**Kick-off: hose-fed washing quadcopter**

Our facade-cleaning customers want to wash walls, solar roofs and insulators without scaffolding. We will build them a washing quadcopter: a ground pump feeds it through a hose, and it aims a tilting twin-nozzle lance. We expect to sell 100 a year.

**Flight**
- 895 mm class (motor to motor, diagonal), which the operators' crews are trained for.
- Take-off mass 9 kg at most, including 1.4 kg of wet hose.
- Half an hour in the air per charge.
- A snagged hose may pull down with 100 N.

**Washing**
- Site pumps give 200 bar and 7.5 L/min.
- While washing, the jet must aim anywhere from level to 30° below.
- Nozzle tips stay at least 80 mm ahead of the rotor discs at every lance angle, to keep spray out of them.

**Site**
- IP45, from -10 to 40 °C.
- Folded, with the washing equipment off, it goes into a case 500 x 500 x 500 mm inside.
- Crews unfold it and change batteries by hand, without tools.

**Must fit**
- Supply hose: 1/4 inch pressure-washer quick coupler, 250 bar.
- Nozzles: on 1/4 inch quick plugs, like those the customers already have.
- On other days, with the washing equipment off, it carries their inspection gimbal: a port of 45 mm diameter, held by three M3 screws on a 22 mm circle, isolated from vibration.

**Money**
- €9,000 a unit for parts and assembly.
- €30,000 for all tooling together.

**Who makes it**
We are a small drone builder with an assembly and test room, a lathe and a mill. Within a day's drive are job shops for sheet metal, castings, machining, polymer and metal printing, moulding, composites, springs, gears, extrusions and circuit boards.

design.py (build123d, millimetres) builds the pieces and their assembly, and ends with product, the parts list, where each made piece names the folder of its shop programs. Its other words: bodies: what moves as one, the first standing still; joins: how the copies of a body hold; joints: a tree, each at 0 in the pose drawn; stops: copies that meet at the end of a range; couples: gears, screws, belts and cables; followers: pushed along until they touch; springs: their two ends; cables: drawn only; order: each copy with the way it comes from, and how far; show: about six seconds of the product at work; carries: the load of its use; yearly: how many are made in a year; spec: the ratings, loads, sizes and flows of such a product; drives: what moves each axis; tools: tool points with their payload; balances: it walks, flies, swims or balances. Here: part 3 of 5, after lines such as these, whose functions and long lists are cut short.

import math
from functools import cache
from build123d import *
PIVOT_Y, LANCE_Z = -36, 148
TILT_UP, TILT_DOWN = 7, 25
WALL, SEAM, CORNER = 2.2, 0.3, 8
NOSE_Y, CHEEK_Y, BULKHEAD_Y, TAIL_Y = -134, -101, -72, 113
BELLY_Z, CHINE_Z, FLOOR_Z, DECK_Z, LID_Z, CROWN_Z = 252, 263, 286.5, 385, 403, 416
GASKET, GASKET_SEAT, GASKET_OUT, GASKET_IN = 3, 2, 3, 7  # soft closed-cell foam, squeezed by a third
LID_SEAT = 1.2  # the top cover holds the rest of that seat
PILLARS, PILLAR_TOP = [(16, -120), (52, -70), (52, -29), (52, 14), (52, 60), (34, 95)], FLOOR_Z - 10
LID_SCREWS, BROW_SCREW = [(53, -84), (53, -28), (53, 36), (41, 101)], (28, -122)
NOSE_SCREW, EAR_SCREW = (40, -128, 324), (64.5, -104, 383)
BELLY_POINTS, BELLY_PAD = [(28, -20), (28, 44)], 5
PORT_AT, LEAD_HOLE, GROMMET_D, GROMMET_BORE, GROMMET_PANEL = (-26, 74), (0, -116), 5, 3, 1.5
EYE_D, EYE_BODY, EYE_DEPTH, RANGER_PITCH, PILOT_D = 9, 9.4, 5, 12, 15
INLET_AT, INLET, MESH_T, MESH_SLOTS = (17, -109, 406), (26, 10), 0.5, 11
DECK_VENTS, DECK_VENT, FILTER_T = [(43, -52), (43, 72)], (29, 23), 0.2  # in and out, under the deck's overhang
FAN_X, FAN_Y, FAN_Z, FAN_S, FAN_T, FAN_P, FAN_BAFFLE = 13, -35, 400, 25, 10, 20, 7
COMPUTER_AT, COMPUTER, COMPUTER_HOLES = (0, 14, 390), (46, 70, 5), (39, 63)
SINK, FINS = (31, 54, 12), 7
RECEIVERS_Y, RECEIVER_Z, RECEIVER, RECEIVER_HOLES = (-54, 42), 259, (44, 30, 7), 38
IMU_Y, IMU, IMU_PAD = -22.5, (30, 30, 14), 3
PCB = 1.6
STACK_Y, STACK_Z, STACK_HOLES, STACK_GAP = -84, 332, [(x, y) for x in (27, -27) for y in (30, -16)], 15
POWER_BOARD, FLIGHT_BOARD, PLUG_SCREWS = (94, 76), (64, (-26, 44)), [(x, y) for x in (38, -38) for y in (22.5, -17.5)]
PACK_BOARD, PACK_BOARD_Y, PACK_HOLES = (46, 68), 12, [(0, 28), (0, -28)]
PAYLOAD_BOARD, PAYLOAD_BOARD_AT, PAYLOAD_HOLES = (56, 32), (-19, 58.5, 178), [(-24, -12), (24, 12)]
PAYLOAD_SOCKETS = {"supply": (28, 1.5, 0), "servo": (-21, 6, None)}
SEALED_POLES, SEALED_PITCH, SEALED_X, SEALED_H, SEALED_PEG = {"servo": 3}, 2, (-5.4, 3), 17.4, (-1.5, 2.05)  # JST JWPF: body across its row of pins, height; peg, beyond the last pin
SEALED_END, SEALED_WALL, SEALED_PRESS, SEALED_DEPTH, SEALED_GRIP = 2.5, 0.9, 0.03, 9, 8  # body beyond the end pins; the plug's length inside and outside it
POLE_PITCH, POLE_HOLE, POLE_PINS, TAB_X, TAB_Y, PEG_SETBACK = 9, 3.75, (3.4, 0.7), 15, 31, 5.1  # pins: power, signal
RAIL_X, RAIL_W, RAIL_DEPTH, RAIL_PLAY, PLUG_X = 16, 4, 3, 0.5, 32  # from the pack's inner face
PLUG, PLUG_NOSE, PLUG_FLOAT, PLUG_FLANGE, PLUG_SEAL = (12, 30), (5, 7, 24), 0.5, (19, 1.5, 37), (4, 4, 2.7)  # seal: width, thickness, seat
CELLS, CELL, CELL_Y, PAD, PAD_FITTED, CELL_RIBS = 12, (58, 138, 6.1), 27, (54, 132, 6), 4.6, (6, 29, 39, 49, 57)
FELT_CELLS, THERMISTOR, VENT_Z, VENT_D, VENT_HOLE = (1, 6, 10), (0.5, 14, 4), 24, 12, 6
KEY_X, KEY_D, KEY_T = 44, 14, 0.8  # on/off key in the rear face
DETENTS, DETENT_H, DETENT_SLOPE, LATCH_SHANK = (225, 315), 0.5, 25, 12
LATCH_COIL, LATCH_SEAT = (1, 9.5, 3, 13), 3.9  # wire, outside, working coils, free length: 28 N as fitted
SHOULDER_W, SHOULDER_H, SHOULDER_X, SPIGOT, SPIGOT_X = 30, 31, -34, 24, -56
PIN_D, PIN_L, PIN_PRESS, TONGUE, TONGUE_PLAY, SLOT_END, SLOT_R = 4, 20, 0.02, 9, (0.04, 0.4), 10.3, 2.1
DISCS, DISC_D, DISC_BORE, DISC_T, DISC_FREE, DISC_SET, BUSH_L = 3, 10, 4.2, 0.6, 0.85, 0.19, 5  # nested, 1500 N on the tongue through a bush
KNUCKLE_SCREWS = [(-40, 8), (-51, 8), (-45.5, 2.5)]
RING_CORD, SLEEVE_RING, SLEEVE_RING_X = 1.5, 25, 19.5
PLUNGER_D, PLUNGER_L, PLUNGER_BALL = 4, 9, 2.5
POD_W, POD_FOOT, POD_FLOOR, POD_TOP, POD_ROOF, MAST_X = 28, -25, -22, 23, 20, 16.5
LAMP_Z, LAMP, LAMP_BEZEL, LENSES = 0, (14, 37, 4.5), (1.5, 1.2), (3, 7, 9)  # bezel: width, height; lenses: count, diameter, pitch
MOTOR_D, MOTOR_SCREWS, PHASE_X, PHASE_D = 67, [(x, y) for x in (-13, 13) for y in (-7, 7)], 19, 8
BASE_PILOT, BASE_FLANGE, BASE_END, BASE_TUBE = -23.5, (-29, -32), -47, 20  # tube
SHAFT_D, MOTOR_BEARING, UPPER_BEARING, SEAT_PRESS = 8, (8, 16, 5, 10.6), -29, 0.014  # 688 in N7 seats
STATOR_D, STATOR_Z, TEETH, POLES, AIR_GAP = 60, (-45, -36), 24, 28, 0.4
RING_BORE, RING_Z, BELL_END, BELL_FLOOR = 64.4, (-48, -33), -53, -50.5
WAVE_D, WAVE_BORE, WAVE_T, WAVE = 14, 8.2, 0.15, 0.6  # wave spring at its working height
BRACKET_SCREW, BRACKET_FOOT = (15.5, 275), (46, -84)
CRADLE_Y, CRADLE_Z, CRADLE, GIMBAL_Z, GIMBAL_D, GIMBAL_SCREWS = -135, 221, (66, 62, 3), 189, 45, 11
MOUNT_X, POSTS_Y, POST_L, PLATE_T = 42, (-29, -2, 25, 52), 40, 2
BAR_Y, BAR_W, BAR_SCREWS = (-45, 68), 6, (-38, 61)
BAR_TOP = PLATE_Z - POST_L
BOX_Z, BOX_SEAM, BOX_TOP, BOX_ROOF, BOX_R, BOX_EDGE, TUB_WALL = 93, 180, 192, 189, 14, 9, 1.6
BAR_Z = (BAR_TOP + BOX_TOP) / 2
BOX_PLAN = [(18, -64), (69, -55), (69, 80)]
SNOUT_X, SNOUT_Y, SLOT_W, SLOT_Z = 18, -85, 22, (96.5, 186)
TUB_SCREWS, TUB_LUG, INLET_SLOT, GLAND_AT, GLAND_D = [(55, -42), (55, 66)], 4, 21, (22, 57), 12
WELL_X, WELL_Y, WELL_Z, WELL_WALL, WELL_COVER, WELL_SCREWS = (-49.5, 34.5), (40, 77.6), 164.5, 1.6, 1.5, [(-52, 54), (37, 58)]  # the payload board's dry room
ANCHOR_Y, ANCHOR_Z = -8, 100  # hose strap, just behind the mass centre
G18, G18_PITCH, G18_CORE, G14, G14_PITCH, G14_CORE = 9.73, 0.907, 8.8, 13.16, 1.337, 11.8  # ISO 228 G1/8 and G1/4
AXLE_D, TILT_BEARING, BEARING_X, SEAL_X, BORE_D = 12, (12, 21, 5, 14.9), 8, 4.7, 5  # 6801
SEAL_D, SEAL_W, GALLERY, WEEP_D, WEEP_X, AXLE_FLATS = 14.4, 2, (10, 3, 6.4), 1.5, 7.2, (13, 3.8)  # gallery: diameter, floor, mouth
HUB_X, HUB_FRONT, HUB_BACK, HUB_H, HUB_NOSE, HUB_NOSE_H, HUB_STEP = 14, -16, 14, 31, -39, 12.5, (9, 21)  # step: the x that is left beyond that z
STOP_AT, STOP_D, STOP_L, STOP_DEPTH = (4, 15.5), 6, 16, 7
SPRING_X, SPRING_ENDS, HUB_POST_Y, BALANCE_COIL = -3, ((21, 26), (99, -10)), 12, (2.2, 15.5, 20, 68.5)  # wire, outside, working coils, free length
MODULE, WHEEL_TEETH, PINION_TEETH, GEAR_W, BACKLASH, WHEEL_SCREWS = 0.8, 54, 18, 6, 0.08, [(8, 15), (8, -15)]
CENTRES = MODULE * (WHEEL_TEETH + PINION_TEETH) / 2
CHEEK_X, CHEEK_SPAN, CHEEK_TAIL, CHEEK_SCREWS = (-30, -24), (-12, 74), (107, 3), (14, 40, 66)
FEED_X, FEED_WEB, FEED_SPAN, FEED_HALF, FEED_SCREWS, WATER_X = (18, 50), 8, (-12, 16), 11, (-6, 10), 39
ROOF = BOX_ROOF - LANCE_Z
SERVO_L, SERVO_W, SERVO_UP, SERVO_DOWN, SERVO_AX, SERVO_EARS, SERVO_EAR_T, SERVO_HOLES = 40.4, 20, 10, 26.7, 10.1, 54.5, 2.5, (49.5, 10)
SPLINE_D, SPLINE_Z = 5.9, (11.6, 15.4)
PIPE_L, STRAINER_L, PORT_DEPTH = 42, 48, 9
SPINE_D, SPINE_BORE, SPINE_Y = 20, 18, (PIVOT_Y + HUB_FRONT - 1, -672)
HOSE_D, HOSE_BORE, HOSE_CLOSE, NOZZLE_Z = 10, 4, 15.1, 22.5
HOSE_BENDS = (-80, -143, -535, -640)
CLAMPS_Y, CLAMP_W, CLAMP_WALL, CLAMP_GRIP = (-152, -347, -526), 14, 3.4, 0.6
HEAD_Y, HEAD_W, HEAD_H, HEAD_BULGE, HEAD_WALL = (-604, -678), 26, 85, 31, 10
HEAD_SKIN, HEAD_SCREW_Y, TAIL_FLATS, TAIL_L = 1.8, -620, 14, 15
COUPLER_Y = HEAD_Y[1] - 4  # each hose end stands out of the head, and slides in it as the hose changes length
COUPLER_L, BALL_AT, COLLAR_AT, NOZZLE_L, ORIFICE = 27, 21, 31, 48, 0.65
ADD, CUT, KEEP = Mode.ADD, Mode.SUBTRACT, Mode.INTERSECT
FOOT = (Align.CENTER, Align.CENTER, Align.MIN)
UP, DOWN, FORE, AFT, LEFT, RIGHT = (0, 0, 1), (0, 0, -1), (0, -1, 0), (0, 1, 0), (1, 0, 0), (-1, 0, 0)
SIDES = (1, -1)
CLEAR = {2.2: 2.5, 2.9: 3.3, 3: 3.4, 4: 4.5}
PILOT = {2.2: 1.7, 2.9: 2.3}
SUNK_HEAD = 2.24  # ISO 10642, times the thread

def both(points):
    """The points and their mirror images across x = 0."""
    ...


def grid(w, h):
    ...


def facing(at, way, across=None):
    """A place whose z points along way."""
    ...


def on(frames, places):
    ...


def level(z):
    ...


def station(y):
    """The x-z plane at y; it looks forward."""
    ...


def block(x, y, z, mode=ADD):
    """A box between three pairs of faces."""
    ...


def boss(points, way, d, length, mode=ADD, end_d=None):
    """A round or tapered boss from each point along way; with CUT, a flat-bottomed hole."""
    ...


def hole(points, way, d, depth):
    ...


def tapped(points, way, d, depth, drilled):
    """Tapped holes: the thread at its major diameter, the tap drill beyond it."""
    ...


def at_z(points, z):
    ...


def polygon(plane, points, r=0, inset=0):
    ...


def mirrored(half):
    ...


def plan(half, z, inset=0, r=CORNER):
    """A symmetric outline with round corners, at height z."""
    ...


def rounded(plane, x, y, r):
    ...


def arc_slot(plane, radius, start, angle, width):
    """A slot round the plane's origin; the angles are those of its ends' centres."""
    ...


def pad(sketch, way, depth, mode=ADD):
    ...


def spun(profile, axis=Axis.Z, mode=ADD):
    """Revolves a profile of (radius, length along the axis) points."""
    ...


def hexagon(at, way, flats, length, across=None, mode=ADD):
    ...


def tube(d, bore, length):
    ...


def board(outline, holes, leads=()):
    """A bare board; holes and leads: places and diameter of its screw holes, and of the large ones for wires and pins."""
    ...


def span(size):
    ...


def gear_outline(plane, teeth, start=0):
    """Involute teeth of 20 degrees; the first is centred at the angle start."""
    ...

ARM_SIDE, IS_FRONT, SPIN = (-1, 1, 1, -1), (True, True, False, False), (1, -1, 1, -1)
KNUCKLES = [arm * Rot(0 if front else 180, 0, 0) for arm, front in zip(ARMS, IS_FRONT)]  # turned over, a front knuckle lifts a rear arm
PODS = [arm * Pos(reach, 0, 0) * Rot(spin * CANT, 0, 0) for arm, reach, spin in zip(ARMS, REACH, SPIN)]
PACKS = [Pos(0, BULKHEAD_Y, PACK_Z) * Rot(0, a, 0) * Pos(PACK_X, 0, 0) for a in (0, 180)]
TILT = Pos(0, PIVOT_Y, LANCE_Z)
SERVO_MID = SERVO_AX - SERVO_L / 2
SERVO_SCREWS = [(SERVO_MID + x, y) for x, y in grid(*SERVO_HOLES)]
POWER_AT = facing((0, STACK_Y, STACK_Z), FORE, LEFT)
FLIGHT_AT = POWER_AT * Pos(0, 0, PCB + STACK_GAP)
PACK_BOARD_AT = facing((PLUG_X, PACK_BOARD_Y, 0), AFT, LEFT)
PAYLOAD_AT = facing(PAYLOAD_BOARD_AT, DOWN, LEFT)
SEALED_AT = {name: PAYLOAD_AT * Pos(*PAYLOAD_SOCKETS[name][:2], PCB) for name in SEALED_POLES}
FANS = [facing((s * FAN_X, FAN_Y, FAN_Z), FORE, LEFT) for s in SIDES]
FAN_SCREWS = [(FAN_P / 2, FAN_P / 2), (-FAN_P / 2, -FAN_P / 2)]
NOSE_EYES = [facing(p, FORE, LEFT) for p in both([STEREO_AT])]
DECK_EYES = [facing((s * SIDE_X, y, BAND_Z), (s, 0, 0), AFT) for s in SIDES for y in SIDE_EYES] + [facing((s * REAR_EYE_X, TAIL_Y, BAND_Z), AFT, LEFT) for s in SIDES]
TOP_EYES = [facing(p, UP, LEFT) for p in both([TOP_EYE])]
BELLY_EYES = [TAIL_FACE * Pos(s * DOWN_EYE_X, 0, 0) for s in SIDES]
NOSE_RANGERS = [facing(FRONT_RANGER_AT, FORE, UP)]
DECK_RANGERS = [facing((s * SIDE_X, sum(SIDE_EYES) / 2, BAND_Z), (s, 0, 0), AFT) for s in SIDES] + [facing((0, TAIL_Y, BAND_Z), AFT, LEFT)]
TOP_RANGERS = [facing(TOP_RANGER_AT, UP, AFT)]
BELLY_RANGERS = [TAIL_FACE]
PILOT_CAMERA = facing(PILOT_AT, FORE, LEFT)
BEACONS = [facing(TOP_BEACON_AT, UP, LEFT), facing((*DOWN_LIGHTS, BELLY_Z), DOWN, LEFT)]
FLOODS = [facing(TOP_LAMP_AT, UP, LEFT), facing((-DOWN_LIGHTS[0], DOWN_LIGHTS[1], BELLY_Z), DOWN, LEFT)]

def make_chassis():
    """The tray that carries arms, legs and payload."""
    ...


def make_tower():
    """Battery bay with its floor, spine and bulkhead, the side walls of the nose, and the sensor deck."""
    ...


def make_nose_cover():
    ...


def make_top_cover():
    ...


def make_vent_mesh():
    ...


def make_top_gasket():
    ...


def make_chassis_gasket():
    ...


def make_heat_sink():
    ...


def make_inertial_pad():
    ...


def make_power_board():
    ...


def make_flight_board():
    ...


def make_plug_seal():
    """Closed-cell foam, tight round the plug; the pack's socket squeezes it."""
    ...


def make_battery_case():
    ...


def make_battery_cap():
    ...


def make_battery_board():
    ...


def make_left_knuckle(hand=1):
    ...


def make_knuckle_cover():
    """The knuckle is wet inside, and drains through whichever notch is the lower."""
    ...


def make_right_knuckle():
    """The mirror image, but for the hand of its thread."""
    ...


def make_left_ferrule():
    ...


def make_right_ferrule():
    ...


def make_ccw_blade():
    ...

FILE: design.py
def make_cw_blade():
    with BuildPart() as blade:
        add(make_ccw_blade())
        mirror(about=Plane.XZ, mode=Mode.REPLACE)
    return blade.part


# ---------------------------------------------------------------- belly mount and housing
def make_mount_plate():
    with BuildPart() as plate:
        pad(rounded(Plane.XY, span(2 * MOUNT_X + 12), (POSTS_Y[0] - 6, POSTS_Y[-1] + 6), 5), UP, PLATE_T)
        pad(rounded(Plane.XY, span(2 * MOUNT_X - 14), (BELLY_POINTS[0][1] + 8, BELLY_POINTS[1][1] - 8), 6), UP, PLATE_T, CUT)
        hole(at_z(both(BELLY_POINTS + [(MOUNT_X, y) for y in POSTS_Y]), 0), UP, CLEAR[3], PLATE_T)
    return plate.part


def make_mount_rail():
    with BuildPart() as rail:
        block(span(BAR_W), BAR_Y, (BOX_TOP, BAR_TOP))
        tapped([(0, y, BAR_TOP) for y in POSTS_Y], DOWN, 3, 7, 9)
        hole([(-BAR_W / 2, y, BAR_Z) for y in BAR_SCREWS], LEFT, CLEAR[3], BAR_W)
    return rail.part


def snout(z, inset=0):
    return rounded(level(z), span(2 * (SNOUT_X - inset)), (SNOUT_Y + inset, -45), 6 - inset)

def box_plan(z, inset=0):
    """The housing's outline with its snout."""
    with BuildSketch(level(z)) as outline:
        add(plan(BOX_PLAN, 0, inset, BOX_R - inset))
        add(snout(0, inset))
    return outline.sketch


def well(z, inset=0):
    return rounded(level(z), *[(a + inset, b - inset) for a, b in (WELL_X, WELL_Y)], 2.5 - inset)


def lance_slot():
    pad(rounded(station(SNOUT_Y - 1), span(SLOT_W), SLOT_Z, 5), AFT, 16, CUT)


@cache
def make_housing_tub():
    """Four screws, reached through its drains, let it drop clear of lance and inlet while both stay fitted."""
    wall, back = BOX_PLAN[1][0] - 1, BOX_PLAN[2][1]
    with BuildPart() as tub:
        for z, inset, r, mode in ((BOX_Z, 0, 5.5, ADD), (BOX_Z + 2, TUB_WALL, 3.8, CUT)):
            for outline in (plan(BOX_PLAN, z, inset, BOX_R - inset), snout(z, inset)):
                with BuildPart(mode=mode) as lobe:
                    pad(outline, UP, BOX_SEAM - z)
                    fillet(lobe.edges().group_by(Axis.Z)[0], r)
        lance_slot()
        for x, y in both(TUB_SCREWS):
            boss([(x, y, BOX_SEAM)], DOWN, 8, TUB_LUG)
            pad(polygon(station(y + 2), [(math.copysign(u, x), BOX_SEAM - z) for u, z in ((abs(x) + 3.4, 2.5), (wall, 2.5), (wall, 16), (abs(x) + 3.4, 8))]), FORE, 4)
            block((x, math.copysign(wall - 4, x)), (y - 4, y + 4), (BOX_SEAM - TUB_LUG, BOX_SEAM))
        hole(at_z(both(TUB_SCREWS), BOX_SEAM), DOWN, CLEAR[2.9], TUB_LUG)
        hole(at_z(both(TUB_SCREWS), BOX_Z), UP, 7, 3)
        hole([(WATER_X, back, LANCE_Z)], FORE, INLET_SLOT, 3)
        block([WATER_X + x for x in span(INLET_SLOT)], (back - 3, back), (LANCE_Z, BOX_SEAM), CUT)
        # pocket for the hose strap, between two ribs that lead its pull to the walls
        pad(rounded(level(BOX_Z + 1), span(26), (ANCHOR_Y - 13, ANCHOR_Y + 13), 4), UP, 16)
        for s in SIDES:
            pad(polygon(station(ANCHOR_Y + s * 9 + 1.2), mirrored([(wall - 3, BOX_Z + 1), (wall, BOX_Z + 4), (wall, BOX_Z + 7), (13, BOX_Z + 14)])), FORE, 2.4)
        pad(rounded(level(BOX_Z), span(16), (ANCHOR_Y - 11, ANCHOR_Y + 11), 2), UP, 15, CUT)
        hole([(-14, ANCHOR_Y, ANCHOR_Z)], LEFT, PIN_D + 0.3, 28)
        hole(both([(18, ANCHOR_Y, BOX_Z)]), UP, 3, 3)
    return tub.part


ROOF_SCREWS = [(sum(CHEEK_X) / 2, PIVOT_Y + y) for y in CHEEK_SCREWS] + [(FEED_X[0] + FEED_WEB / 2, PIVOT_Y + y) for y in FEED_SCREWS]


@cache
def make_housing_lid():
    lug, back = MOUNT_X - BAR_W / 2, BOX_PLAN[2][1]
    with BuildPart() as lid:
        pad(plan(BOX_PLAN, BOX_SEAM, r=BOX_R), UP, BOX_TOP - BOX_SEAM)
        fillet(lid.edges().group_by(Axis.Z)[-1], BOX_EDGE)
        with BuildPart() as nose:
            pad(snout(BOX_SEAM), UP, BOX_TOP - BOX_SEAM)
            fillet(nose.edges().group_by(Axis.Z)[-1], 3)
        pad(box_plan(BOX_SEAM, TUB_WALL + 0.25), DOWN, 2)  # lip inside the tub
        with BuildPart(mode=CUT) as room:
            pad(plan(BOX_PLAN, BOX_SEAM - 2, 3.2, BOX_R - 3.2), UP, BOX_ROOF - BOX_SEAM + 2)
            fillet(room.edges().group_by(Axis.Z)[-1], BOX_EDGE - 3)
        pad(snout(BOX_SEAM - 2, 3.2), UP, BOX_ROOF - BOX_SEAM + 2, CUT)
        # the dry room of the payload board; the rest of the housing is wet, and drains
        pad(well(WELL_Z), UP, BOX_ROOF - WELL_Z)
        pad(well(WELL_Z, WELL_WALL), UP, BOX_SEAM + 3 - WELL_Z, CUT)
        pad(rounded(level(BOX_SEAM), (WELL_X[0] + WELL_WALL, WELL_X[1] - WELL_WALL), (WELL_Y[0] + WELL_WALL, WELL_Y[1] - 3 - WELL_WALL), 0.9), UP, BOX_ROOF - BOX_SEAM, CUT)
        boss(at_z(WELL_SCREWS, WELL_Z), UP, 6, 9)
        hole(at_z(WELL_SCREWS, WELL_Z), UP, PILOT[2.2], 7)
        lance_slot()
        boss(at_z(both(TUB_SCREWS), BOX_SEAM), UP, 10, BOX_ROOF - BOX_SEAM + 0.5)
        hole(at_z(both(TUB_SCREWS), BOX_SEAM), UP, PILOT[2.9], 10)
        block([WATER_X + x for x in span(INLET_SLOT - 1)], (back - TUB_WALL, back), (LANCE_Z + 5, BOX_SEAM + 1))  # closes the tub's slot over the inlet
        hole([(WATER_X, back, LANCE_Z)], FORE, INLET_SLOT, 3)
        for s in SIDES:
            for y in BAR_SCREWS:
                block((s * (lug - 8), s * lug), (y - 7, y + 7), (BOX_TOP - 1, BAR_TOP - 1))
                hole([(s * lug, y, BAR_Z)], (-s, 0, 0), 4, 7)
        hole(at_z(ROOF_SCREWS, BOX_TOP), DOWN, CLEAR[3], 4)
        hole([(*GLAND_AT, BOX_TOP)], DOWN, GLAND_D + 0.4, 4)
        with Locations(PAYLOAD_AT):
            boss(at_z(PAYLOAD_HOLES, 0), DOWN, 6, BOX_ROOF - PAYLOAD_BOARD_AT[2] + 0.5)
            hole(at_z(PAYLOAD_HOLES, 0), DOWN, PILOT[2.2], 7)
    return lid.part


def sealed_outline(poles, z=0, inset=0):
    """The body of a JST JWPF socket."""
    return rounded(level(z), (SEALED_X[0] + inset, SEALED_X[1] - inset), span((poles - 1) * SEALED_PITCH + 2 * (SEALED_END - inset)), 1.2 - inset)


def make_well_cover():
    """The board's sealed socket stands out through it, so the servo is plugged and unplugged with the well shut."""
    floor = WELL_Z - WELL_COVER
    with BuildPart() as cover:
        pad(well(floor), UP, WELL_COVER)
        pad(well(WELL_Z, WELL_WALL + 0.25), UP, 2)
        pad(rounded(level(WELL_Z), *[(a + 3, b - 3) for a, b in (WELL_X, WELL_Y)], 0.5), UP, 2, CUT)
        boss(at_z(WELL_SCREWS, floor), UP, 6, WELL_COVER)
        hole(at_z(WELL_SCREWS, floor), UP, CLEAR[2.2], WELL_COVER)
        for name, poles in SEALED_POLES.items():
            pad(SEALED_AT[name] * sealed_outline(poles, inset=-0.15), DOWN, SEALED_H, CUT)
    return cover.part


def sealed_pins(poles):
    """The places of a sealed socket's pins, and last of its peg."""
    pins = [(0, ((poles - 1) / 2 - i) * SEALED_PITCH) for i in range(poles)]
    return pins + [(SEALED_PEG[0], pins[-1][1] - SEALED_PEG[1])]


def make_payload_board():
    rows = [[(PAYLOAD_SOCKETS[name][0] + x, PAYLOAD_SOCKETS[name][1] + y) for x, y in sealed_pins(poles)] for name, poles in SEALED_POLES.items()]
    return board(rounded(Plane.XY, *map(span, PAYLOAD_BOARD), 2), [(PAYLOAD_HOLES, 2.5)], [(row[:-1], 1) for row in rows] + [(row[-1:], 1.15) for row in rows])


# ---------------------------------------------------------------- tilt drive
SERVO_Y = CENTRES - SERVO_MID


def make_servo_cheek():
    outer, t, (front, back), (end, step) = CHEEK_X[0], CHEEK_X[1] - CHEEK_X[0], CHEEK_SPAN, CHEEK_TAIL
    with BuildPart() as cheek:
        pad(polygon(Plane.YZ.offset(outer), [(front, -16), (end, -16), (end, step), (back, step), (back, ROOF), (front, ROOF)], 3), LEFT, t)
        pad(rounded(Plane.YZ.offset(outer), (SERVO_Y - SERVO_L / 2 - 0.4, SERVO_Y + SERVO_L / 2 + 0.4), span(SERVO_W + 0.8), 1), LEFT, t, CUT)
        pad(rounded(Plane.YZ.offset(outer), (CHEEK_SPAN[0] + 8, CHEEK_SPAN[1] - 8), (16, ROOF - 13), 4), LEFT, t, CUT)
        hole([(outer, 0, 0)], LEFT, 8, t)
        hole([(outer, *SPRING_ENDS[1])], LEFT, 6, t)
        hole([(outer, CENTRES - y, z) for y, z in SERVO_SCREWS], LEFT, 3, t)
        tapped([(outer + t / 2, y, ROOF) for y in CHEEK_SCREWS], DOWN, 3, 8, 10)
    return cheek.part


def stop_slot():
    """The hub's stop pin meets its ends at both ends of the tilt."""
    radius, rest, play = math.hypot(*STOP_AT), math.degrees(math.atan2(STOP_AT[1], STOP_AT[0])), 0.25
    short = math.degrees(play / radius)
    return arc_slot(Plane.YZ.offset(FEED_X[0]), radius, rest - TILT_UP + short, TILT_UP + TILT_DOWN - 2 * short, STOP_D + 2 * play)


STOP_SLOT = HUB_X - STOP_DEPTH + STOP_L - FEED_X[0] + 0.5


def make_feed_block():
    """Holds the axle's wet end, and turns the water from the inlet into it."""
    x0, x1 = FEED_X
    with BuildPart() as feed:
        pad(polygon(station(FEED_SPAN[0]), [(x0, -FEED_HALF), (x1, -FEED_HALF), (x1, FEED_HALF), (x0 + FEED_WEB, FEED_HALF), (x0 + FEED_WEB, ROOF), (x0, ROOF)]), AFT, FEED_SPAN[1] - FEED_SPAN[0])
        fillet(feed.edges().filter_by(Axis.Y).sort_by_distance((x0 + FEED_WEB, 0, FEED_HALF))[0], 8.5)
        tapped([(x0, 0, 0)], LEFT, G18, 9, 11)
        pad(stop_slot(), LEFT, STOP_SLOT, CUT)
        hole([(x0, 0, 0)], LEFT, BORE_D, WATER_X - x0 + 3)
        tapped([(WATER_X, FEED_SPAN[1], 0)], FORE, G14, 10, 12.5)
        hole([(WATER_X, FEED_SPAN[1], 0)], FORE, BORE_D, FEED_SPAN[1] + 1)
        tapped([(x0 + FEED_WEB / 2, y, ROOF) for y in FEED_SCREWS], DOWN, 3, 8, 10)
    return feed.part


AXLE_END, AXLE_TIP = CHEEK_X[0] + 0.3, FEED_X[0] + 8


def make_tilt_axle():
    """Hollow from its threaded end to a gallery. Its nose and the gallery's flanks are ramps for the hub's O-rings."""
    r, collar, (waist, floor, mouth), (flats, reach) = AXLE_D / 2, BEARING_X + TILT_BEARING[2], GALLERY, AXLE_FLATS
    with BuildPart() as axle:
        spun([(0, AXLE_END), (3.6, AXLE_END), (3.98, AXLE_END + 0.4), (3.98, CHEEK_X[1]), (r - 0.8, CHEEK_X[1]), (r, CHEEK_X[1] + 3), (r, collar), (7.4, collar), (7.4, FEED_X[0]),
              (4.2, FEED_X[0]), (4.2, FEED_X[0] + 2), (G18 / 2, FEED_X[0] + 2), (G18 / 2, AXLE_TIP - 0.7), (G18 / 2 - 0.7, AXLE_TIP), (0, AXLE_TIP)], Axis.X)
        spun([(waist / 2, -floor / 2), (r, -mouth / 2), (r, mouth / 2), (waist / 2, floor / 2)], Axis.X, CUT)
        for s in SIDES:
            block((FEED_X[0] - reach, FEED_X[0]), (s * flats / 2, s * flats), span(2 * flats), CUT)
        hole([(AXLE_TIP, 0, 0)], RIGHT, 4, AXLE_TIP + 2)
        hole([(0, 0, -r)], UP, 3, AXLE_D)
        tapped([(AXLE_END, 0, 0)], LEFT, 4, 8, 10)
    return axle.part


SPACER_L = -CHEEK_X[1] - BEARING_X - TILT_BEARING[2] - 0.1  # the cheek seats on the axle, so its screw does not load the balls


def make_axle_spacer():
    return tube(14.8, AXLE_D + 0.1, SPACER_L)


def hub_outline(x):
    """The lance hub's side: a body round the axle, and a nose for the spine."""
    upper = [(HUB_NOSE, HUB_NOSE_H + 0.5), (HUB_FRONT, HUB_NOSE_H + 0.5), (HUB_FRONT, HUB_H), (HUB_POST_Y, HUB_H), (HUB_POST_Y, HUB_STEP[1]), (HUB_BACK, 12)]
    with BuildSketch(Plane.YZ.offset(x)) as side:
        Polygon(*upper, (HUB_BACK, -19), (6, -HUB_H), *[(y, -z) for y, z in upper[2::-1]], align=None)
        fillet(side.vertices().filter_by(lambda v: abs(v.Y) > HUB_STEP[1] + 1), 2)
    return side.sketch


def make_lance_hub():
    """Carries the spine, and splits the water from the axle between the two hoses. The seals lie in it, so they pass no port as it goes on."""
    outlets, (step_x, step_z), seat = [(0, HUB_FRONT, s * NOZZLE_Z) for s in SIDES], HUB_STEP, TILT_BEARING[1] - SEAT_PRESS
    with BuildPart() as hub:
        pad(hub_outline(-HUB_X), LEFT, 2 * HUB_X)
        block(span(2 * HUB_X), (HUB_NOSE, HUB_FRONT), span(2 * HUB_H), CUT)
        boss([(0, HUB_FRONT, 0)], FORE, 2 * HUB_NOSE_H, HUB_FRONT - HUB_NOSE)
        hole([(-HUB_X, 0, 0)], LEFT, AXLE_D + 0.1, 2 * HUB_X)
        for s in SIDES:
            for up in SIDES:
                block((s * step_x, s * HUB_X), (HUB_FRONT, HUB_BACK), (up * step_z, up * HUB_H), CUT)
            inward = (-s, 0, 0)
            hole([(s * HUB_X, 0, 0)], inward, seat, HUB_X - BEARING_X)
            boss([(s * HUB_X, 0, 0)], inward, seat + 0.8, 0.4, CUT, end_d=seat)
            hole([(s * BEARING_X, 0, 0)], inward, 17, 0.5)  # clears the inner ring
            hole([(s * (SEAL_X + SEAL_W / 2), 0, 0)], inward, SEAL_D, SEAL_W)
        hole(both([(WEEP_X, HUB_BACK, 0)]), FORE, WEEP_D, HUB_BACK - 8)  # a leak runs out here, not through a bearing
        hole([(0, HUB_NOSE, 0)], AFT, SPINE_D + 0.1, HUB_FRONT - 1 - HUB_NOSE)
        tapped([(0, 0, HUB_H)], DOWN, 6, 5.5, HUB_H + NOZZLE_Z + 2)
        tapped(outlets, AFT, G18, 8.5, 10.5)
        hole(outlets, AFT, 4, 1 - HUB_FRONT)
        tapped([(-HUB_X, y, z) for y, z in WHEEL_SCREWS], LEFT, 3, 7, 9)
        tapped([(SPRING_X, HUB_POST_Y, SPRING_ENDS[0][1])], FORE, 4, 5.5, 6.5)
        hole([(HUB_X, *STOP_AT)], RIGHT, STOP_D - PIN_PRESS, STOP_DEPTH)
        hole([(HUB_X, *STOP_AT)], RIGHT, STOP_D - 0.2, STOP_DEPTH + 0.6)
    return hub.part


def spring_hooks():
    """The inner ends of the balance spring's hooks, which pass through the eyes of its posts."""
    a, b = (Vector(SPRING_X, *end) for end in SPRING_ENDS)
    return a + (b - a).normalized() * 1.3, b - (b - a).normalized() * 1.3


def coil(wire, outside, length):
    return tube(outside, outside - 2 * wire, length)


def make_balance_spring():
    a, b = spring_hooks()
    return coil(*BALANCE_COIL[:2], round((b - a).length, 1))


def make_latch_spring():
    return coil(*LATCH_COIL[:2], LATCH_SHANK - 1 - LATCH_SEAT)


def make_tilt_wheel():
    """z = 0 lies on the hub; its spigot enters the bearing seat."""
    with BuildPart() as wheel:
        pad(gear_outline(Plane.XY, WHEEL_TEETH), UP, GEAR_W)
        boss([(0, 0, 0)], DOWN, TILT_BEARING[1] - 0.04, 0.9)
        hole([(0, 0, -1)], UP, 18, GEAR_W + 1)
        hole(at_z(WHEEL_SCREWS, 0), UP, CLEAR[3], GEAR_W)
    return wheel.part


# ---------------------------------------------------------------- lance (z = 0 on the spine's axis)
def make_lance_clamp():
    """The crimped hoses go in through the middle hole; the spine then wedges them into their seats."""
    with BuildPart() as clamp:
        with BuildSketch(Plane.XZ) as band:
            Circle(SPINE_D / 2 + CLAMP_WALL)
            with GridLocations(0, 2 * HOSE_CLOSE, 1, 2):
                Circle(HOSE_D / 2 + CLAMP_WALL + 0.2)
            fillet(band.vertices().filter_by(lambda v: 5 < abs(v.Y) < HOSE_CLOSE - 1), 6)
        extrude(amount=CLAMP_W / 2, both=True)
        fillet(clamp.edges().filter_by(Plane.XZ).filter_by(lambda e: abs(e.center().Y) > 1), 1)
        hole([(0, -CLAMP_W / 2, 0)], AFT, SPINE_D + 0.2, CLAMP_W)
        hole([(0, -CLAMP_W / 2, s * HOSE_CLOSE) for s in SIDES], AFT, HOSE_D - CLAMP_GRIP, CLAMP_W)
        block(span(HOSE_D - 1), span(CLAMP_W), span(2 * HOSE_CLOSE), CUT)
    return clamp.part


def make_nozzle_head():
    """Hollow from behind, but for the spine's socket. It only guides the hose ends: each coupler tightens on the metal of its own."""
    back, front = HEAD_Y
    with BuildSketch(station(back)) as hollow:
        SlotOverall(HEAD_H - 2 * HEAD_SKIN, HEAD_W - 2 * HEAD_SKIN, rotation=90)
        Circle(SPINE_D / 2 + HEAD_SKIN + 0.1, mode=CUT)
    with BuildPart() as head:
        with BuildSketch(station(back)) as outline:
            SlotOverall(HEAD_H, HEAD_W, rotation=90)
            Circle(HEAD_BULGE / 2)
            fillet(outline.vertices().filter_by(lambda v: 1 < abs(v.Y) < HEAD_BULGE / 2), 10)
        extrude(amount=back - front)
        fillet(head.edges().group_by(Axis.Y)[0], 3)
        fillet(head.edges().group_by(Axis.Y)[-1], 1)
        pad(hollow.sketch, FORE, back - front - HEAD_WALL, CUT)
        hole([(0, back, 0)], FORE, SPINE_D + 0.2, back - SPINE_Y[1])
        for s in SIDES:
            hexagon((0, front, s * NOZZLE_Z), AFT, TAIL_FLATS + 0.4, HEAD_WALL, LEFT, CUT)
        hole([(0, HEAD_SCREW_Y, 0)], LEFT, 4, HEAD_BULGE)
    return head.part


# ---------------------------------------------------------------- bought: fasteners and bearings
CAP_HEAD = {2: (3.8, 2, 1.5), 3: (5.5, 3, 2.5), 4: (7, 4, 3)}  # ISO 4762: head, height, key
BUTTON_HEAD = {3: (5.7, 1.65, 2), 4: (7.6, 2.2, 2.5)}  # ISO 7380
PAN_HEAD = {2.2: (4.2, 1.8), 2.9: (5.5, 2.4)}


def shank(d, length):
    return [(d / 2, 0), (d / 2, d * 0.12 - length), (d * 0.38, -length), (0, -length)]


def cap_screw(d, length):
    head, height, key = CAP_HEAD[d]
    with BuildPart() as screw:
        spun([(0, height), (head / 2 - 0.25, height), (head / 2, height - 0.3), (head / 2, 0)] + shank(d, length))
        hexagon((0, 0, height), DOWN, key, height * 0.55, mode=CUT)
    return screw.part


def button_screw(d, length):
    head, height, key = BUTTON_HEAD[d]
    with BuildPart() as screw:
        spun([(0, height), (key * 0.65, height), (head * 0.45, height * 0.42), (head / 2, height * 0.15), (head / 2, 0)] + shank(d, length))
        hexagon((0, 0, height), DOWN, key, height * 0.65, mode=CUT)
    return screw.part


def countersunk_screw(d, length):
    """ISO 10642; z = 0 is the top of its head."""
    rim = SUNK_HEAD * d / 2
    with BuildPart() as screw:
        spun([(0, 0), (rim, 0), (d / 2, d / 2 - rim)] + shank(d, length)[1:])
        hexagon((0, 0, 0), DOWN, BUTTON_HEAD[d][2], 1.8, mode=CUT)
    return screw.part


def tapping_screw(d, length):
    head, height = PAN_HEAD[d]
    with BuildPart() as screw:
        spun([(0, height), (head / 3, height), (head / 2, height * 0.55), (head / 2, 0), (d / 2, 0), (d / 2, d * 0.8 - length), (d * 0.1, -length), (0, -length)])
        with Locations((0, 0, height)):
            Box(head * 0.55, d * 0.22, height, mode=CUT)
            Box(d * 0.22, head * 0.55, height, mode=CUT)
    return screw.part


def shoulder_screw(d, length, head, height, stud, stud_length):
    """z = 0 is the end of its shoulder."""
    top = length + height
    with BuildPart() as screw:
        spun([(0, top), (head / 2 - 0.3, top), (head / 2, top - 0.3), (head / 2, length), (d / 2 - 0.015, length), (d / 2 - 0.015, 0), (stud * 0.38, 0), (stud * 0.38, -1), (stud / 2, -1)] + shank(stud, stud_length)[1:])
        hexagon((0, 0, top), DOWN, d / 2, 2, mode=CUT)
    return screw.part


def spring_post(d, flats, eye):
    """Its stud lies below z = 0; the hook's eye goes through along x."""
    with BuildPart() as post:
        hexagon((0, 0, 0), UP, flats, 3)
        spun([(0, eye + 3), (d / 2 - 0.5, eye + 3), (d / 2, eye + 2.5)] + shank(d, 5 if d < 6 else 6))
        hole([(-d, 0, eye)], LEFT, BALANCE_COIL[0] + 0.3, 2 * d)
    return post.part


def headless_screw(d, length):
    with BuildPart() as screw:
        spun([(0, 0)] + shank(d, length))
        hexagon((0, 0, 0), DOWN, d / 2, 2, mode=CUT)
    return screw.part


def make_plunger_body():
    r, lip = PLUNGER_BALL / 2, 0.15
    with BuildPart() as body:
        spun([(r - 0.02, 0), (PLUNGER_D / 2 - 0.3, 0), (PLUNGER_D / 2, -0.3), *shank(PLUNGER_D, PLUNGER_L)[1:], (0, -0.6 * PLUNGER_L), (r + 0.05, -0.6 * PLUNGER_L), (r + 0.05, -lip), (r - 0.02, -lip)])
        block(span(PLUNGER_D), span(0.6), (-PLUNGER_L, 0.7 - PLUNGER_L), CUT)
    return body.part


def make_plunger_ball():
    with BuildPart() as ball:
        Sphere(PLUNGER_BALL / 2)
    return ball.part


def insert(d, length):
    with BuildPart() as bush:
        boss([(0, 0, 0)], DOWN, d + 1, length)
        hole([(0, 0, 0)], DOWN, d, length)
    return bush.part


def dowel(length, d=PIN_D):
    with BuildPart() as pin:
        Cylinder(d / 2, length, align=FOOT)
        chamfer(pin.edges().filter_by(GeomType.CIRCLE), d / 10)
    return pin.part


def standoff(length, hexagonal):
    """Male M3 x 6 below z = 0, female on top."""
    with BuildPart() as post:
        if hexagonal:
            hexagon((0, 0, 0), UP, 5.5, length)
        else:
            Cylinder(3, length, align=FOOT)
        spun([(0, 0)] + shank(3, 6))
        hole([(0, 0, length)], DOWN, 3, 8)
    return post.part


def inner_ring(bore, outside, width, shoulder):
    return tube(shoulder, bore, width)


def outer_ring(bore, outside, width, shoulder):
    with BuildPart() as ring:
        spun([(shoulder / 2 + 0.1, 0.3), (outside / 2 - 1.2, 0.3), (outside / 2 - 1.2, 0), (outside / 2, 0), (outside / 2, width), (outside / 2 - 1.2, width), (outside / 2 - 1.2, width - 0.3), (shoulder / 2 + 0.1, width - 0.3)])
    return ring.part


def make_wave_spring():
    def rim(d):
        rise = (WAVE - WAVE_T) / 2
        return Edge.make_spline([(d / 2 * math.cos(a), d / 2 * math.sin(a), rise + rise * math.cos(3 * a)) for a in map(math.radians, range(0, 360, 10))], periodic=True)

    with BuildPart() as spring:
        extrude(Face.make_surface_from_curves(rim(WAVE_BORE), rim(WAVE_D)), amount=WAVE_T, dir=UP)
    return spring.part


def make_disc_spring():
    """At its free height."""
    with BuildPart() as spring:
        spun([(DISC_D / 2, 0), (DISC_D / 2, DISC_T), (DISC_BORE / 2, DISC_FREE), (DISC_BORE / 2, DISC_FREE - DISC_T)])
    return spring.part


def o_ring(bore, cord=RING_CORD):
    with BuildPart() as ring:
        Torus((bore + cord) / 2, cord / 2)
    return ring.part


# ---------------------------------------------------------------- bought: motor and airframe units
def make_stator():
    low, high = STATOR_Z
    with BuildPart() as stator:
        with BuildSketch(level(low)):
            Circle(STATOR_D / 2)
            Circle(STATOR_D / 2 - 1.2, mode=CUT)
            with PolarLocations(STATOR_D / 2, TEETH, 180 / TEETH):
                Rectangle(5, 1.6, mode=CUT)
            with PolarLocations(23.5, TEETH):
                Rectangle(11.6, 2.4)
            Circle(18.5)
            Circle(BASE_TUBE / 2 + 0.02, mode=CUT)
        extrude(amount=high - low)
    return stator.part


def make_winding():
    low, high = STATOR_Z
    with BuildPart() as coil:
        pad(rounded(Plane.YZ.offset(19), span(4.7), (low - 2, high + 2), 2), LEFT, 9.4)
        block((19, 29), span(2.4), STATOR_Z, CUT)
    with BuildPart() as winding:
        with PolarLocations(0, TEETH):
            add(coil.part)
        spun([(17.5, high + 0.6), (20, high + 0.6), (20, high + 2.4), (17.5, high + 2.4)])  # links between the coils
    return winding.part


def make_magnet_ring():
    face = STATOR_D / 2 + AIR_GAP
    with BuildPart() as ring:
        spun([(RING_BORE / 2, RING_Z[0]), (MOTOR_D / 2, RING_Z[0]), (MOTOR_D / 2, RING_Z[1]), (RING_BORE / 2, RING_Z[1])])
        with PolarLocations(face + 1, POLES):
            block(span(2), span(5.4), (STATOR_Z[0] - 0.5, STATOR_Z[1] + 0.5))
    return ring.part


def make_arm_lamp():
    count, d, pitch = LENSES
    with BuildPart() as lamp:
        pad(rounded(Plane.XY, span(LAMP[0]), span(LAMP[1]), 2), UP, LAMP[2])
        chamfer(lamp.edges().group_by(Axis.Z)[-1], 1.5)
        with GridLocations(0, pitch, 1, count):
            boss([(0, 0, LAMP[2])], UP, d, 0.5, end_d=d / 2)
    return lamp.part


def make_dipole():
    with BuildPart() as dipole:
        block((MAST_X - 0.5, MAST_X + 0.5), span(9), (POD_TOP + 4, 82))
    return dipole.part


def make_helix_antenna():
    with BuildPart() as helix:
        spun([(0, 0), (18, 0), (18, 5), (12, 5), (12, 32), (0, 32)])
    return helix.part


def make_camera():
    with BuildPart() as camera:
        block(span(EYE_BODY), span(EYE_BODY), (-EYE_DEPTH - 5, -EYE_DEPTH))
        spun([(0, -EYE_DEPTH), (EYE_D / 2, -EYE_DEPTH), (EYE_D / 2, -0.8), (3.2, -0.8), (2.6, -1.6), (0, -1.2)])
    return camera.part


def make_ranger():
    with BuildPart() as ranger:
        block(span(RANGER_PITCH + EYE_BODY), span(EYE_BODY), (-EYE_DEPTH - 4, -EYE_DEPTH))
        boss(both([(RANGER_PITCH / 2, 0, -EYE_DEPTH)]), UP, EYE_D, EYE_DEPTH - 0.8)
    return ranger.part


def make_pilot_camera():
    with BuildPart() as camera:
        block(span(19), span(19), (-19, -7))
        spun([(0, -7), (PILOT_D / 2, -7), (PILOT_D / 2, -1.5), (5.5, -1.5), (4.5, -3), (0, -2)])
    return camera.part


def light(height):
    """A sealed LED unit whose flange lies on z = 0."""
    with BuildPart() as lamp:
        spun([(0, -5), (5, -5), (5, 0), (8, 0), (8, 1), (6, 1), (6, height - 1.5), (3, height), (0, height)] if height > 2.5 else [(0, -5), (5, -5), (5, 0), (7, 0), (6.5, height), (0, height)])
    return lamp.part


def make_fan():
    with BuildPart() as fan:
        pad(rounded(Plane.XY, span(FAN_S), span(FAN_S), 2), UP, FAN_T)
        hole([(0, 0, 0)], UP, 22.6, FAN_T)
        hole(at_z(grid(FAN_P, FAN_P), 0), UP, 2.8, FAN_T)
        boss([(0, 0, 0)], UP, 14, FAN_T - 0.5)
        with PolarLocations(9, 3, -90):
            Box(6, 3, 1.8, align=FOOT)
        with PolarLocations(8.6, 7):
            with Locations(Location((0, 0, 5.8), (45, 0, 0))):
                Box(4, 6, 0.7)
    return fan.part


def vent_filter(size):
    with BuildPart() as gauze:
        pad(rounded(Plane.XY, *map(span, size), 1), UP, FILTER_T)
    return gauze.part


def module(size, holes, can):
    """A board under a shield can, with its mounting holes."""
    with BuildPart() as unit:
        pad(rounded(Plane.XY, span(size[0]), span(size[1]), 2), UP, PCB)
        block(span(can[0]), span(can[1]), (PCB, size[2]))
        hole(at_z(holes, 0), UP, 2.5, PCB)
    return unit.part


def make_imu():
    with BuildPart() as imu:
        pad(rounded(Plane.XY, span(IMU[0]), span(IMU[1]), 3), UP, IMU[2])
    return imu.part


def make_accessory_port():
    with BuildPart() as port:
        block(span(18), span(13), (-1.5, 0))
        block(span(14), span(9), (0, 9))
        pad(rounded(level(-1.5), span(8.4), span(2.6), 1.2), UP, 6, CUT)  # USB-C shape
    return port.part


def make_gimbal_port():
    top = CRADLE_Z - GIMBAL_Z
    with BuildPart() as port:
        spun([(0, 6), (17, 6), (17, 0), (GIMBAL_D / 2 - 1.5, 0), (GIMBAL_D / 2, 1.5), (GIMBAL_D / 2, 14), (GIMBAL_D / 2 - 1.5, 15.5), (18, 15.5), (18, top), (0, top)])
        with PolarLocations(GIMBAL_SCREWS, 3, 90):
            hole([(0, 0, top)], DOWN, 3, 7)
    return port.part


def make_grommet():
    """z = 0 is the panel's outer face."""
    flange, length = 1.5, GROMMET_PANEL + 3
    with BuildPart() as ring:
        boss([(0, 0, 0), (0, 0, flange - length)], UP, GROMMET_D + 3, flange)
        fillet(ring.edges().filter_by(GeomType.CIRCLE), 0.6)
        boss([(0, 0, 0)], DOWN, GROMMET_D, GROMMET_PANEL)
        hole([(0, 0, flange)], DOWN, GROMMET_BORE, length)
        fillet(ring.edges().filter_by(GeomType.CIRCLE).filter_by(lambda e: abs(2 * e.radius - GROMMET_BORE) < 0.01), 0.3)
    return ring.part


def make_gland():
    """M12 x 1.5 below z = 0; its dome nut is tightened on the lead."""
    with BuildPart() as gland:
        spun([(3.9, -8), (5.3, -8), (GLAND_D / 2, -7.3), (GLAND_D / 2, 0), (7.5, 0), (7.5, 1), (6.2, 1), (6.2, 7), (7.2, 7), (7.2, 17), (4.7, 21), (1.8, 21), (1.8, 6), (3.9, 5)])
        with BuildPart():
            for z, height in ((1, 4), (6, 7.5)):
                hexagon((0, 0, z), UP, 15, height, AFT)
            hole([(0, 0, 0)], UP, 10, 15)
    return gland.part


def make_gland_nut():
    with BuildPart() as nut:
        hexagon((0, 0, 0), DOWN, 18, 5, LEFT)
        hole([(0, 0, 0)], DOWN, GLAND_D, 5)
    return nut.part


def sealed_socket(poles):
    *pins, peg = sealed_pins(poles)
    with BuildPart() as socket:
        pad(sealed_outline(poles), UP, SEALED_H)
        pad(sealed_outline(poles, SEALED_H, SEALED_WALL), DOWN, SEALED_DEPTH, CUT)
        boss(at_z(pins, 0), DOWN, 0.7, PCB + 1)
        boss([(*peg, 0)], DOWN, 1, PCB)
    return socket.part


def sealed_plug(poles):
    with BuildPart() as plug:
        pad(sealed_outline(poles, SEALED_H), UP, SEALED_GRIP)
        pad(sealed_outline(poles, SEALED_H, SEALED_WALL - SEALED_PRESS), DOWN, SEALED_DEPTH - 0.5)
    return plug.part


def make_cell():
    with BuildPart() as cell:
        Box(*CELL)
    return cell.part


def make_pack_key():
    with BuildPart() as key:
        boss([(0, 0, 0)], UP, KEY_D, KEY_T)
        boss([(0, 0, KEY_T)], UP, 9, 0.5, end_d=7)
    return key.part


def make_thermistor():
    with BuildPart() as film:
        block((0, THERMISTOR[0]), span(THERMISTOR[1]), span(THERMISTOR[2]))
    return film.part


def make_pack_vent():
    with BuildPart() as patch:
        Cylinder(VENT_D / 2, FILTER_T, align=FOOT)
    return patch.part


def solder_pins(y, way):
    boss([(0, y, s * POLE_PITCH) for s in SIDES], way, POLE_PINS[0], PCB + 1)
    boss([(0, y, 0)], way, POLE_PINS[1], PCB + 1)


def make_battery_socket():
    (w, depth, h), (flange_w, flange_t, flange_h) = PLUG_NOSE, PLUG_FLANGE
    with BuildPart() as socket:
        block(span(PLUG[0]), (0, PACK_BOARD_Y), span(PLUG[1]))
        block(span(flange_w), (0, flange_t), span(flange_h))
        block(span(w + 2 * PLUG_FLOAT), (0, depth + 0.5), span(h + 2 * PLUG_FLOAT), CUT)
        for s in (-1, 0, 1):  # sprung blades
            block(span(3), (1, depth + 0.5), [s * POLE_PITCH + z for z in span(1)])
        solder_pins(PACK_BOARD_Y, AFT)
    return socket.part


def make_battery_plug():
    """Its live contacts lie in slots, out of a finger's reach."""
    w, depth, h = PLUG_NOSE
    with BuildPart() as plug:
        block(span(PLUG[0]), (STACK_Y - BULKHEAD_Y, 0), span(PLUG[1]))
        block(span(w), (0, depth), span(h))
        chamfer(plug.faces().sort_by(Axis.Y)[-1].edges(), 0.8)
        for s in (-1, 0, 1):
            block(span(w), (0.5, depth), [s * POLE_PITCH + z for z in span(1)], CUT)
        solder_pins(STACK_Y - BULKHEAD_Y, FORE)
    return plug.part


# ---------------------------------------------------------------- bought: servo and water fittings
def make_servo_case():
    with BuildPart() as case:
        pad(rounded(level(-SERVO_DOWN), (SERVO_AX - SERVO_L, SERVO_AX), span(SERVO_W), 1), UP, SERVO_UP + SERVO_DOWN)
        pad(rounded(Plane.XY, (SERVO_MID - SERVO_EARS / 2, SERVO_MID + SERVO_EARS / 2), span(SERVO_W), 1.6), UP, SERVO_EAR_T)
        hole(at_z(SERVO_SCREWS, 0), UP, 4.4, SERVO_EAR_T)
        boss([(0, 0, SERVO_UP)], UP, 13, SPLINE_Z[0] - SERVO_UP)
        hole([(0, 0, SPLINE_Z[0])], DOWN, SPLINE_D + 0.1, 4)
    return case.part


def make_servo_output():
    with BuildPart() as output:
        boss([(0, 0, SPLINE_Z[1])], DOWN, SPLINE_D, SPLINE_Z[1] - SPLINE_Z[0] + 3.9)
        hole([(0, 0, SPLINE_Z[1])], DOWN, 3, 5)
    return output.part


PINION_Z = SPLINE_Z[0] + 0.6

def make_servo_pinion():
    with BuildPart() as pinion:
        pad(gear_outline(level(PINION_Z), PINION_TEETH, 180 / PINION_TEETH), UP, GEAR_W)
        hole([(0, 0, PINION_Z)], UP, SPLINE_D, SPLINE_Z[1] - PINION_Z)
        hole([(0, 0, PINION_Z)], UP, 3.2, GEAR_W)
    return pinion.part


def pipe_ends(length):
    """A male G1/4 below z = 0, a female one at length, and the bore between."""
    boss([(0, 0, 0)], DOWN, G14, PORT_DEPTH)
    hole([(0, 0, length)], DOWN, G14, PORT_DEPTH + 1)
    hole([(0, 0, length)], DOWN, BORE_D, length + PORT_DEPTH)


def make_inlet_pipe():
    """Turned from hexagon bar; the valve is at the pump."""
    with BuildPart() as pipe:
        hexagon((0, 0, 0), UP, 17, PIPE_L)
        pipe_ends(PIPE_L)
    return pipe.part


def make_strainer():
    with BuildPart() as strainer:
        hexagon((0, 0, 0), UP, 17, 8)
        Cylinder(8.4, STRAINER_L, align=FOOT)
        hexagon((0, 0, STRAINER_L), DOWN, 17, 10)
        pipe_ends(STRAINER_L)
        hole([(0, 0, 8)], UP, 12, STRAINER_L - 20)
    return strainer.part


def make_inlet_plug():
    with BuildPart() as plug:  # 1/4 inch pressure washer plug
        hexagon((0, 0, 0), UP, 17, 14)
        spun([(0, -PORT_DEPTH), (G14 / 2, -PORT_DEPTH), (G14 / 2, 1), (5.9, 1), (5.9, 18), (4.7, 19.5), (4.7, 21), (5.9, 22.5), (5.9, 25), (4.5, 26), (4.5, 30), (0, 30)])
        hole([(0, 0, 30)], DOWN, BORE_D, 30 + PORT_DEPTH)
    return plug.part


HOSE_Y = (PIVOT_Y + HUB_FRONT - 8, COUPLER_Y + TAIL_L + 2)


def make_lance_hose():
    a, b, c, d = HOSE_BENDS
    with BuildPart() as hose:
        with BuildLine(Plane.YZ) as path:
            Line((HOSE_Y[0], NOZZLE_Z), (a, NOZZLE_Z))
            Spline((a, NOZZLE_Z), (b, HOSE_CLOSE), tangents=((-1, 0), (-1, 0)))
            Line((b, HOSE_CLOSE), (c, HOSE_CLOSE))
            Spline((c, HOSE_CLOSE), (d, NOZZLE_Z), tangents=((-1, 0), (-1, 0)))
            Line((d, NOZZLE_Z), (HOSE_Y[1], NOZZLE_Z))
        with BuildSketch(station(HOSE_Y[0])):
            with Locations((0, NOZZLE_Z)):
                Circle(HOSE_D / 2)
                Circle(HOSE_BORE / 2, mode=CUT)
        sweep(path=path.line)
    return hose.part


def hose_tail(thread, length, flats, stand):
    """A crimped hose end: male thread below z = 0, the hose seated at z = stand."""
    with BuildPart() as tail:
        hexagon((0, 0, 0), UP, flats, stand - 2, LEFT)
        spun([(0, -length), (thread / 2, -length), (thread / 2, 1), (6.2, 1), (6.2, stand + 17), (HOSE_D / 2, stand + 17), (HOSE_D / 2, stand), (0, stand)])
        hole([(0, 0, stand)], DOWN, HOSE_BORE, stand + length)
    return tail.part


def make_coupler():
    with BuildPart() as coupler:  # 1/4 inch quick coupler, G1/4 female
        hexagon((0, 0, 0), UP, 17, 8, LEFT)
        spun([(0, 1), (7.8, 1), (7.8, 11), (9.3, 11), (9.3, 14), (8.5, 15), (8.5, 17), (9.3, 18), (9.3, 21), (8.5, 22), (9.3, 23), (9.3, COUPLER_L - 1), (8, COUPLER_L), (0, COUPLER_L)])
        hole([(0, 0, 0)], UP, G14, PORT_DEPTH + 0.5)
        hole([(0, 0, 0)], UP, BORE_D, COUPLER_L)
        hole([(0, 0, 12)], UP, 11.8, COUPLER_L)
        with Locations((0, 0, BALL_AT)):
            Torus(6.4, 1.1)  # its ring of locking balls
    return coupler.part


def make_nozzle():
    with BuildPart() as nozzle:
        spun([(2, 12), (5.9, 12), (5.9, BALL_AT - 1), (5.2, BALL_AT - 0.9), (5.2, BALL_AT + 0.9), (5.9, BALL_AT + 1), (5.9, COLLAR_AT), (3.4, COLLAR_AT), (3.4, COLLAR_AT + 4), (4, COLLAR_AT + 4),
              (4, NOZZLE_L - 1), (1.2, NOZZLE_L - 1), (ORIFICE / 2, NOZZLE_L - 2), (ORIFICE / 2, NOZZLE_L - 3), (2, NOZZLE_L - 6)])
    return nozzle.part


def make_nozzle_collar():
    with BuildPart() as collar:
        with BuildSketch(level(COLLAR_AT + 4)) as grip:
            RegularPolygon(9.3, 6, major_radius=False)
            fillet(grip.vertices(), 3)
        extrude(amount=NOZZLE_L - COLLAR_AT - 4)
        fillet(collar.edges().group_by(Axis.Z)[-1], 1)
        boss([(0, 0, COLLAR_AT)], UP, 17, 4)
        hole([(0, 0, COLLAR_AT)], UP, 6.8, 4)
        hole([(0, 0, COLLAR_AT + 4)], UP, 8, NOZZLE_L)
    return collar.part


# ---------------------------------------------------------------- assembly
def screws(points, way):
    """Places for screws whose heads look along way."""
    return [facing(p, way) for p in points]


if __name__ == "__main__":
    HERE, OVER, ALONG = Location(), Rot(180, 0, 0), Rot(0, 90, 0)
    tap_2x6, tap_2x9, tap_2x16 = (tapping_screw(2.2, length) for length in (6.5, 9.5, 16))
    tap_3x13, tap_3x16 = tapping_screw(2.9, 13), tapping_screw(2.9, 16)
    cap_3x6, cap_3x8, cap_3x10, cap_3x12 = (cap_screw(3, length) for length in (6, 8, 10, 12))
    button_3x6, button_3x8, button_3x10, button_4x8 = button_screw(3, 6), button_screw(3, 8), button_screw(3, 10), button_screw(4, 8)
    insert_3 = insert(3, 5)
    camera, ranger, receiver = make_camera(), make_ranger(), module(RECEIVER, both([(RECEIVER_HOLES / 2, 0)]), (30, 26))
    left_knuckle, right_knuckle, left_ferrule, right_ferrule = make_left_knuckle(), make_right_knuckle(), make_left_ferrule(), make_right_ferrule()
    panel, (hook, far_hook) = make_knuckle_cover(), spring_hooks()
    handed = [k * Rot(90 - 90 * s, 0, 0) for k, s in zip(KNUCKLES, ARM_SIDE)]
    spigot_points = [k * facing((x, s * y, side * SPIGOT / 2), (0, 0, side)) for k, s in zip(KNUCKLES, ARM_SIDE) for side in SIDES for x, y in KNUCKLE_SCREWS]
    motor_bearings = on(PODS, [Pos(0, 0, UPPER_BEARING), Pos(0, 0, BASE_END)])
    tilt_bearings = on([TILT], [facing((s * BEARING_X, 0, 0), (s, 0, 0)) for s in SIDES])
    bracket_points = screws(both([(BRACKET_SCREW[0], NOSE_Y, BRACKET_SCREW[1])]), FORE) + screws(at_z(both([BRACKET_FOOT]), BELLY_Z), DOWN)
    belly_points = screws(at_z(both(BELLY_POINTS), BELLY_Z - BELLY_PAD), DOWN)
    posts = [Pos(s * MOUNT_X, y, BAR_TOP) for s in SIDES for y in POSTS_Y]
    lugs = [facing((s * (MOUNT_X - BAR_W / 2), y, BAR_Z), (s, 0, 0)) for s in SIDES for y in BAR_SCREWS]
    stack = on([POWER_AT], [Pos(x, y, 0) for x, y in STACK_HOLES])
    wheel_at = TILT * facing((-HUB_X, 0, 0), RIGHT, AFT)
    hoses = [Pos(0, 0, LANCE_Z) * Rot(0, a, 0) for a in (0, 180)]

    def copies(piece, places):
        return [place * piece for place in places]

    assembly = Compound(children=[
        HERE * make_chassis(),  # Chassis-1
        HERE * make_tower(),  # Tower-1
        HERE * make_nose_cover(),  # Nose cover-1
        HERE * make_top_cover(),  # Top cover-1
        Pos(0, 0, FLOOR_Z - GASKET_SEAT) * make_chassis_gasket(),  # Chassis gasket-1
        Pos(0, 0, LID_Z - LID_SEAT) * make_top_gasket(),  # Top gasket-1
        *copies(tap_3x13, screws(at_z(both(PILLARS), PILLAR_TOP - 3), DOWN)),  # Tower screw
        *copies(tap_3x16, screws(both([NOSE_SCREW]), FORE)),  # Nose screw
        *copies(tap_2x9, screws(both([EAR_SCREW]), FORE)),  # Ear screw
        *copies(tap_2x9, screws(at_z(both(LID_SCREWS + [BROW_SCREW]), LID_Z + 3), UP)),  # Top screw
        *copies(vent_filter(INLET), [Pos(p) for p in both([INLET_AT])]),  # Vent filter
        *copies(vent_filter(DECK_VENT), [Pos(p) for p in at_z(both(DECK_VENTS), DECK_Z + WALL)]),  # Deck filter
        *copies(make_vent_mesh(), [Pos(p) * Pos(0, 0, FILTER_T) for p in both([INLET_AT])]),  # Vent mesh
        *copies(insert_3, belly_points + bracket_points),  # Chassis insert
        *copies(insert_3, stack),  # Tower insert
        # sensors and electronics
        *copies(camera, NOSE_EYES + DECK_EYES + TOP_EYES + BELLY_EYES),  # Stereo camera
        *copies(ranger, NOSE_RANGERS + DECK_RANGERS + TOP_RANGERS + BELLY_RANGERS),  # Infrared ranger
        PILOT_CAMERA * make_pilot_camera(),  # Pilot camera-1
        *copies(light(6), BEACONS),  # Beacon
        *copies(light(1.5), FLOODS),  # Auxiliary lamp
        POWER_AT * make_power_board(),  # Power board-1
        *copies(tap_2x9, on([POWER_AT], screws(at_z(PLUG_SCREWS, PCB), UP))),  # Plug screw
        FLIGHT_AT * make_flight_board(),  # Flight board-1
        *copies(standoff(STACK_GAP, True), on(stack, [Pos(0, 0, PCB)])),  # Board standoff
        *copies(cap_3x6, on(stack, [Pos(0, 0, 2 * PCB + STACK_GAP)])),  # Stack screw
        Pos(COMPUTER_AT) * module(COMPUTER, grid(*COMPUTER_HOLES), SINK[:2]),  # Vision computer-1
        *copies(tap_2x6, on([Pos(COMPUTER_AT)], screws(at_z(grid(*COMPUTER_HOLES), PCB), UP))),  # Computer screw
        Pos(COMPUTER_AT) * Pos(0, 0, COMPUTER[2]) * make_heat_sink(),  # Heat sink-1
        *copies(make_fan(), FANS),  # Fan
        *copies(tap_2x16, on(FANS, screws(at_z(FAN_SCREWS, FAN_T), UP))),  # Fan screw
        Pos(0, RECEIVERS_Y[0], RECEIVER_Z) * receiver,  # Radio module-1
        Pos(0, RECEIVERS_Y[1], RECEIVER_Z) * receiver,  # Satellite receiver-1
        *copies(tap_2x6, screws([(s * RECEIVER_HOLES / 2, y, RECEIVER_Z + PCB) for y in RECEIVERS_Y for s in SIDES], UP)),  # Receiver screw
        Pos(0, IMU_Y, BELLY_Z + WALL) * make_inertial_pad(),  # Inertial pad-1
        Pos(0, IMU_Y, BELLY_Z + WALL + IMU_PAD) * make_imu(),  # Inertial module-1
        Pos(*PORT_AT, BELLY_Z) * make_accessory_port(),  # Accessory port-1
        Pos(*LEAD_HOLE, BELLY_Z) * OVER * make_grommet(),  # Chassis grommet-1
        # batteries
        *copies(make_battery_plug(), on(PACKS, [Pos(PLUG_X, 0, 0)])),  # Battery plug
        *copies(make_plug_seal(), on(PACKS, [facing((PLUG_X, -PLUG_SEAL[2], 0), AFT, LEFT)])),  # Plug seal
        *copies(make_battery_case(), PACKS),  # Battery case
        *copies(make_battery_cap(), PACKS),  # Battery cap
        *copies(make_battery_socket(), on(PACKS, [Pos(PLUG_X, 0, 0)])),  # Battery socket
        *copies(make_battery_board(), on(PACKS, [PACK_BOARD_AT])),  # Battery board
        *copies(tap_2x6, on(on(PACKS, [PACK_BOARD_AT]), screws(at_z(PACK_HOLES, PCB), UP))),  # Battery screw
        *copies(make_cell(), on(PACKS, [Pos(PLUG_X, CELL_Y + CELL[1] / 2, (k - (CELLS - 1) / 2) * CELL[2]) for k in range(CELLS)])),  # Cell
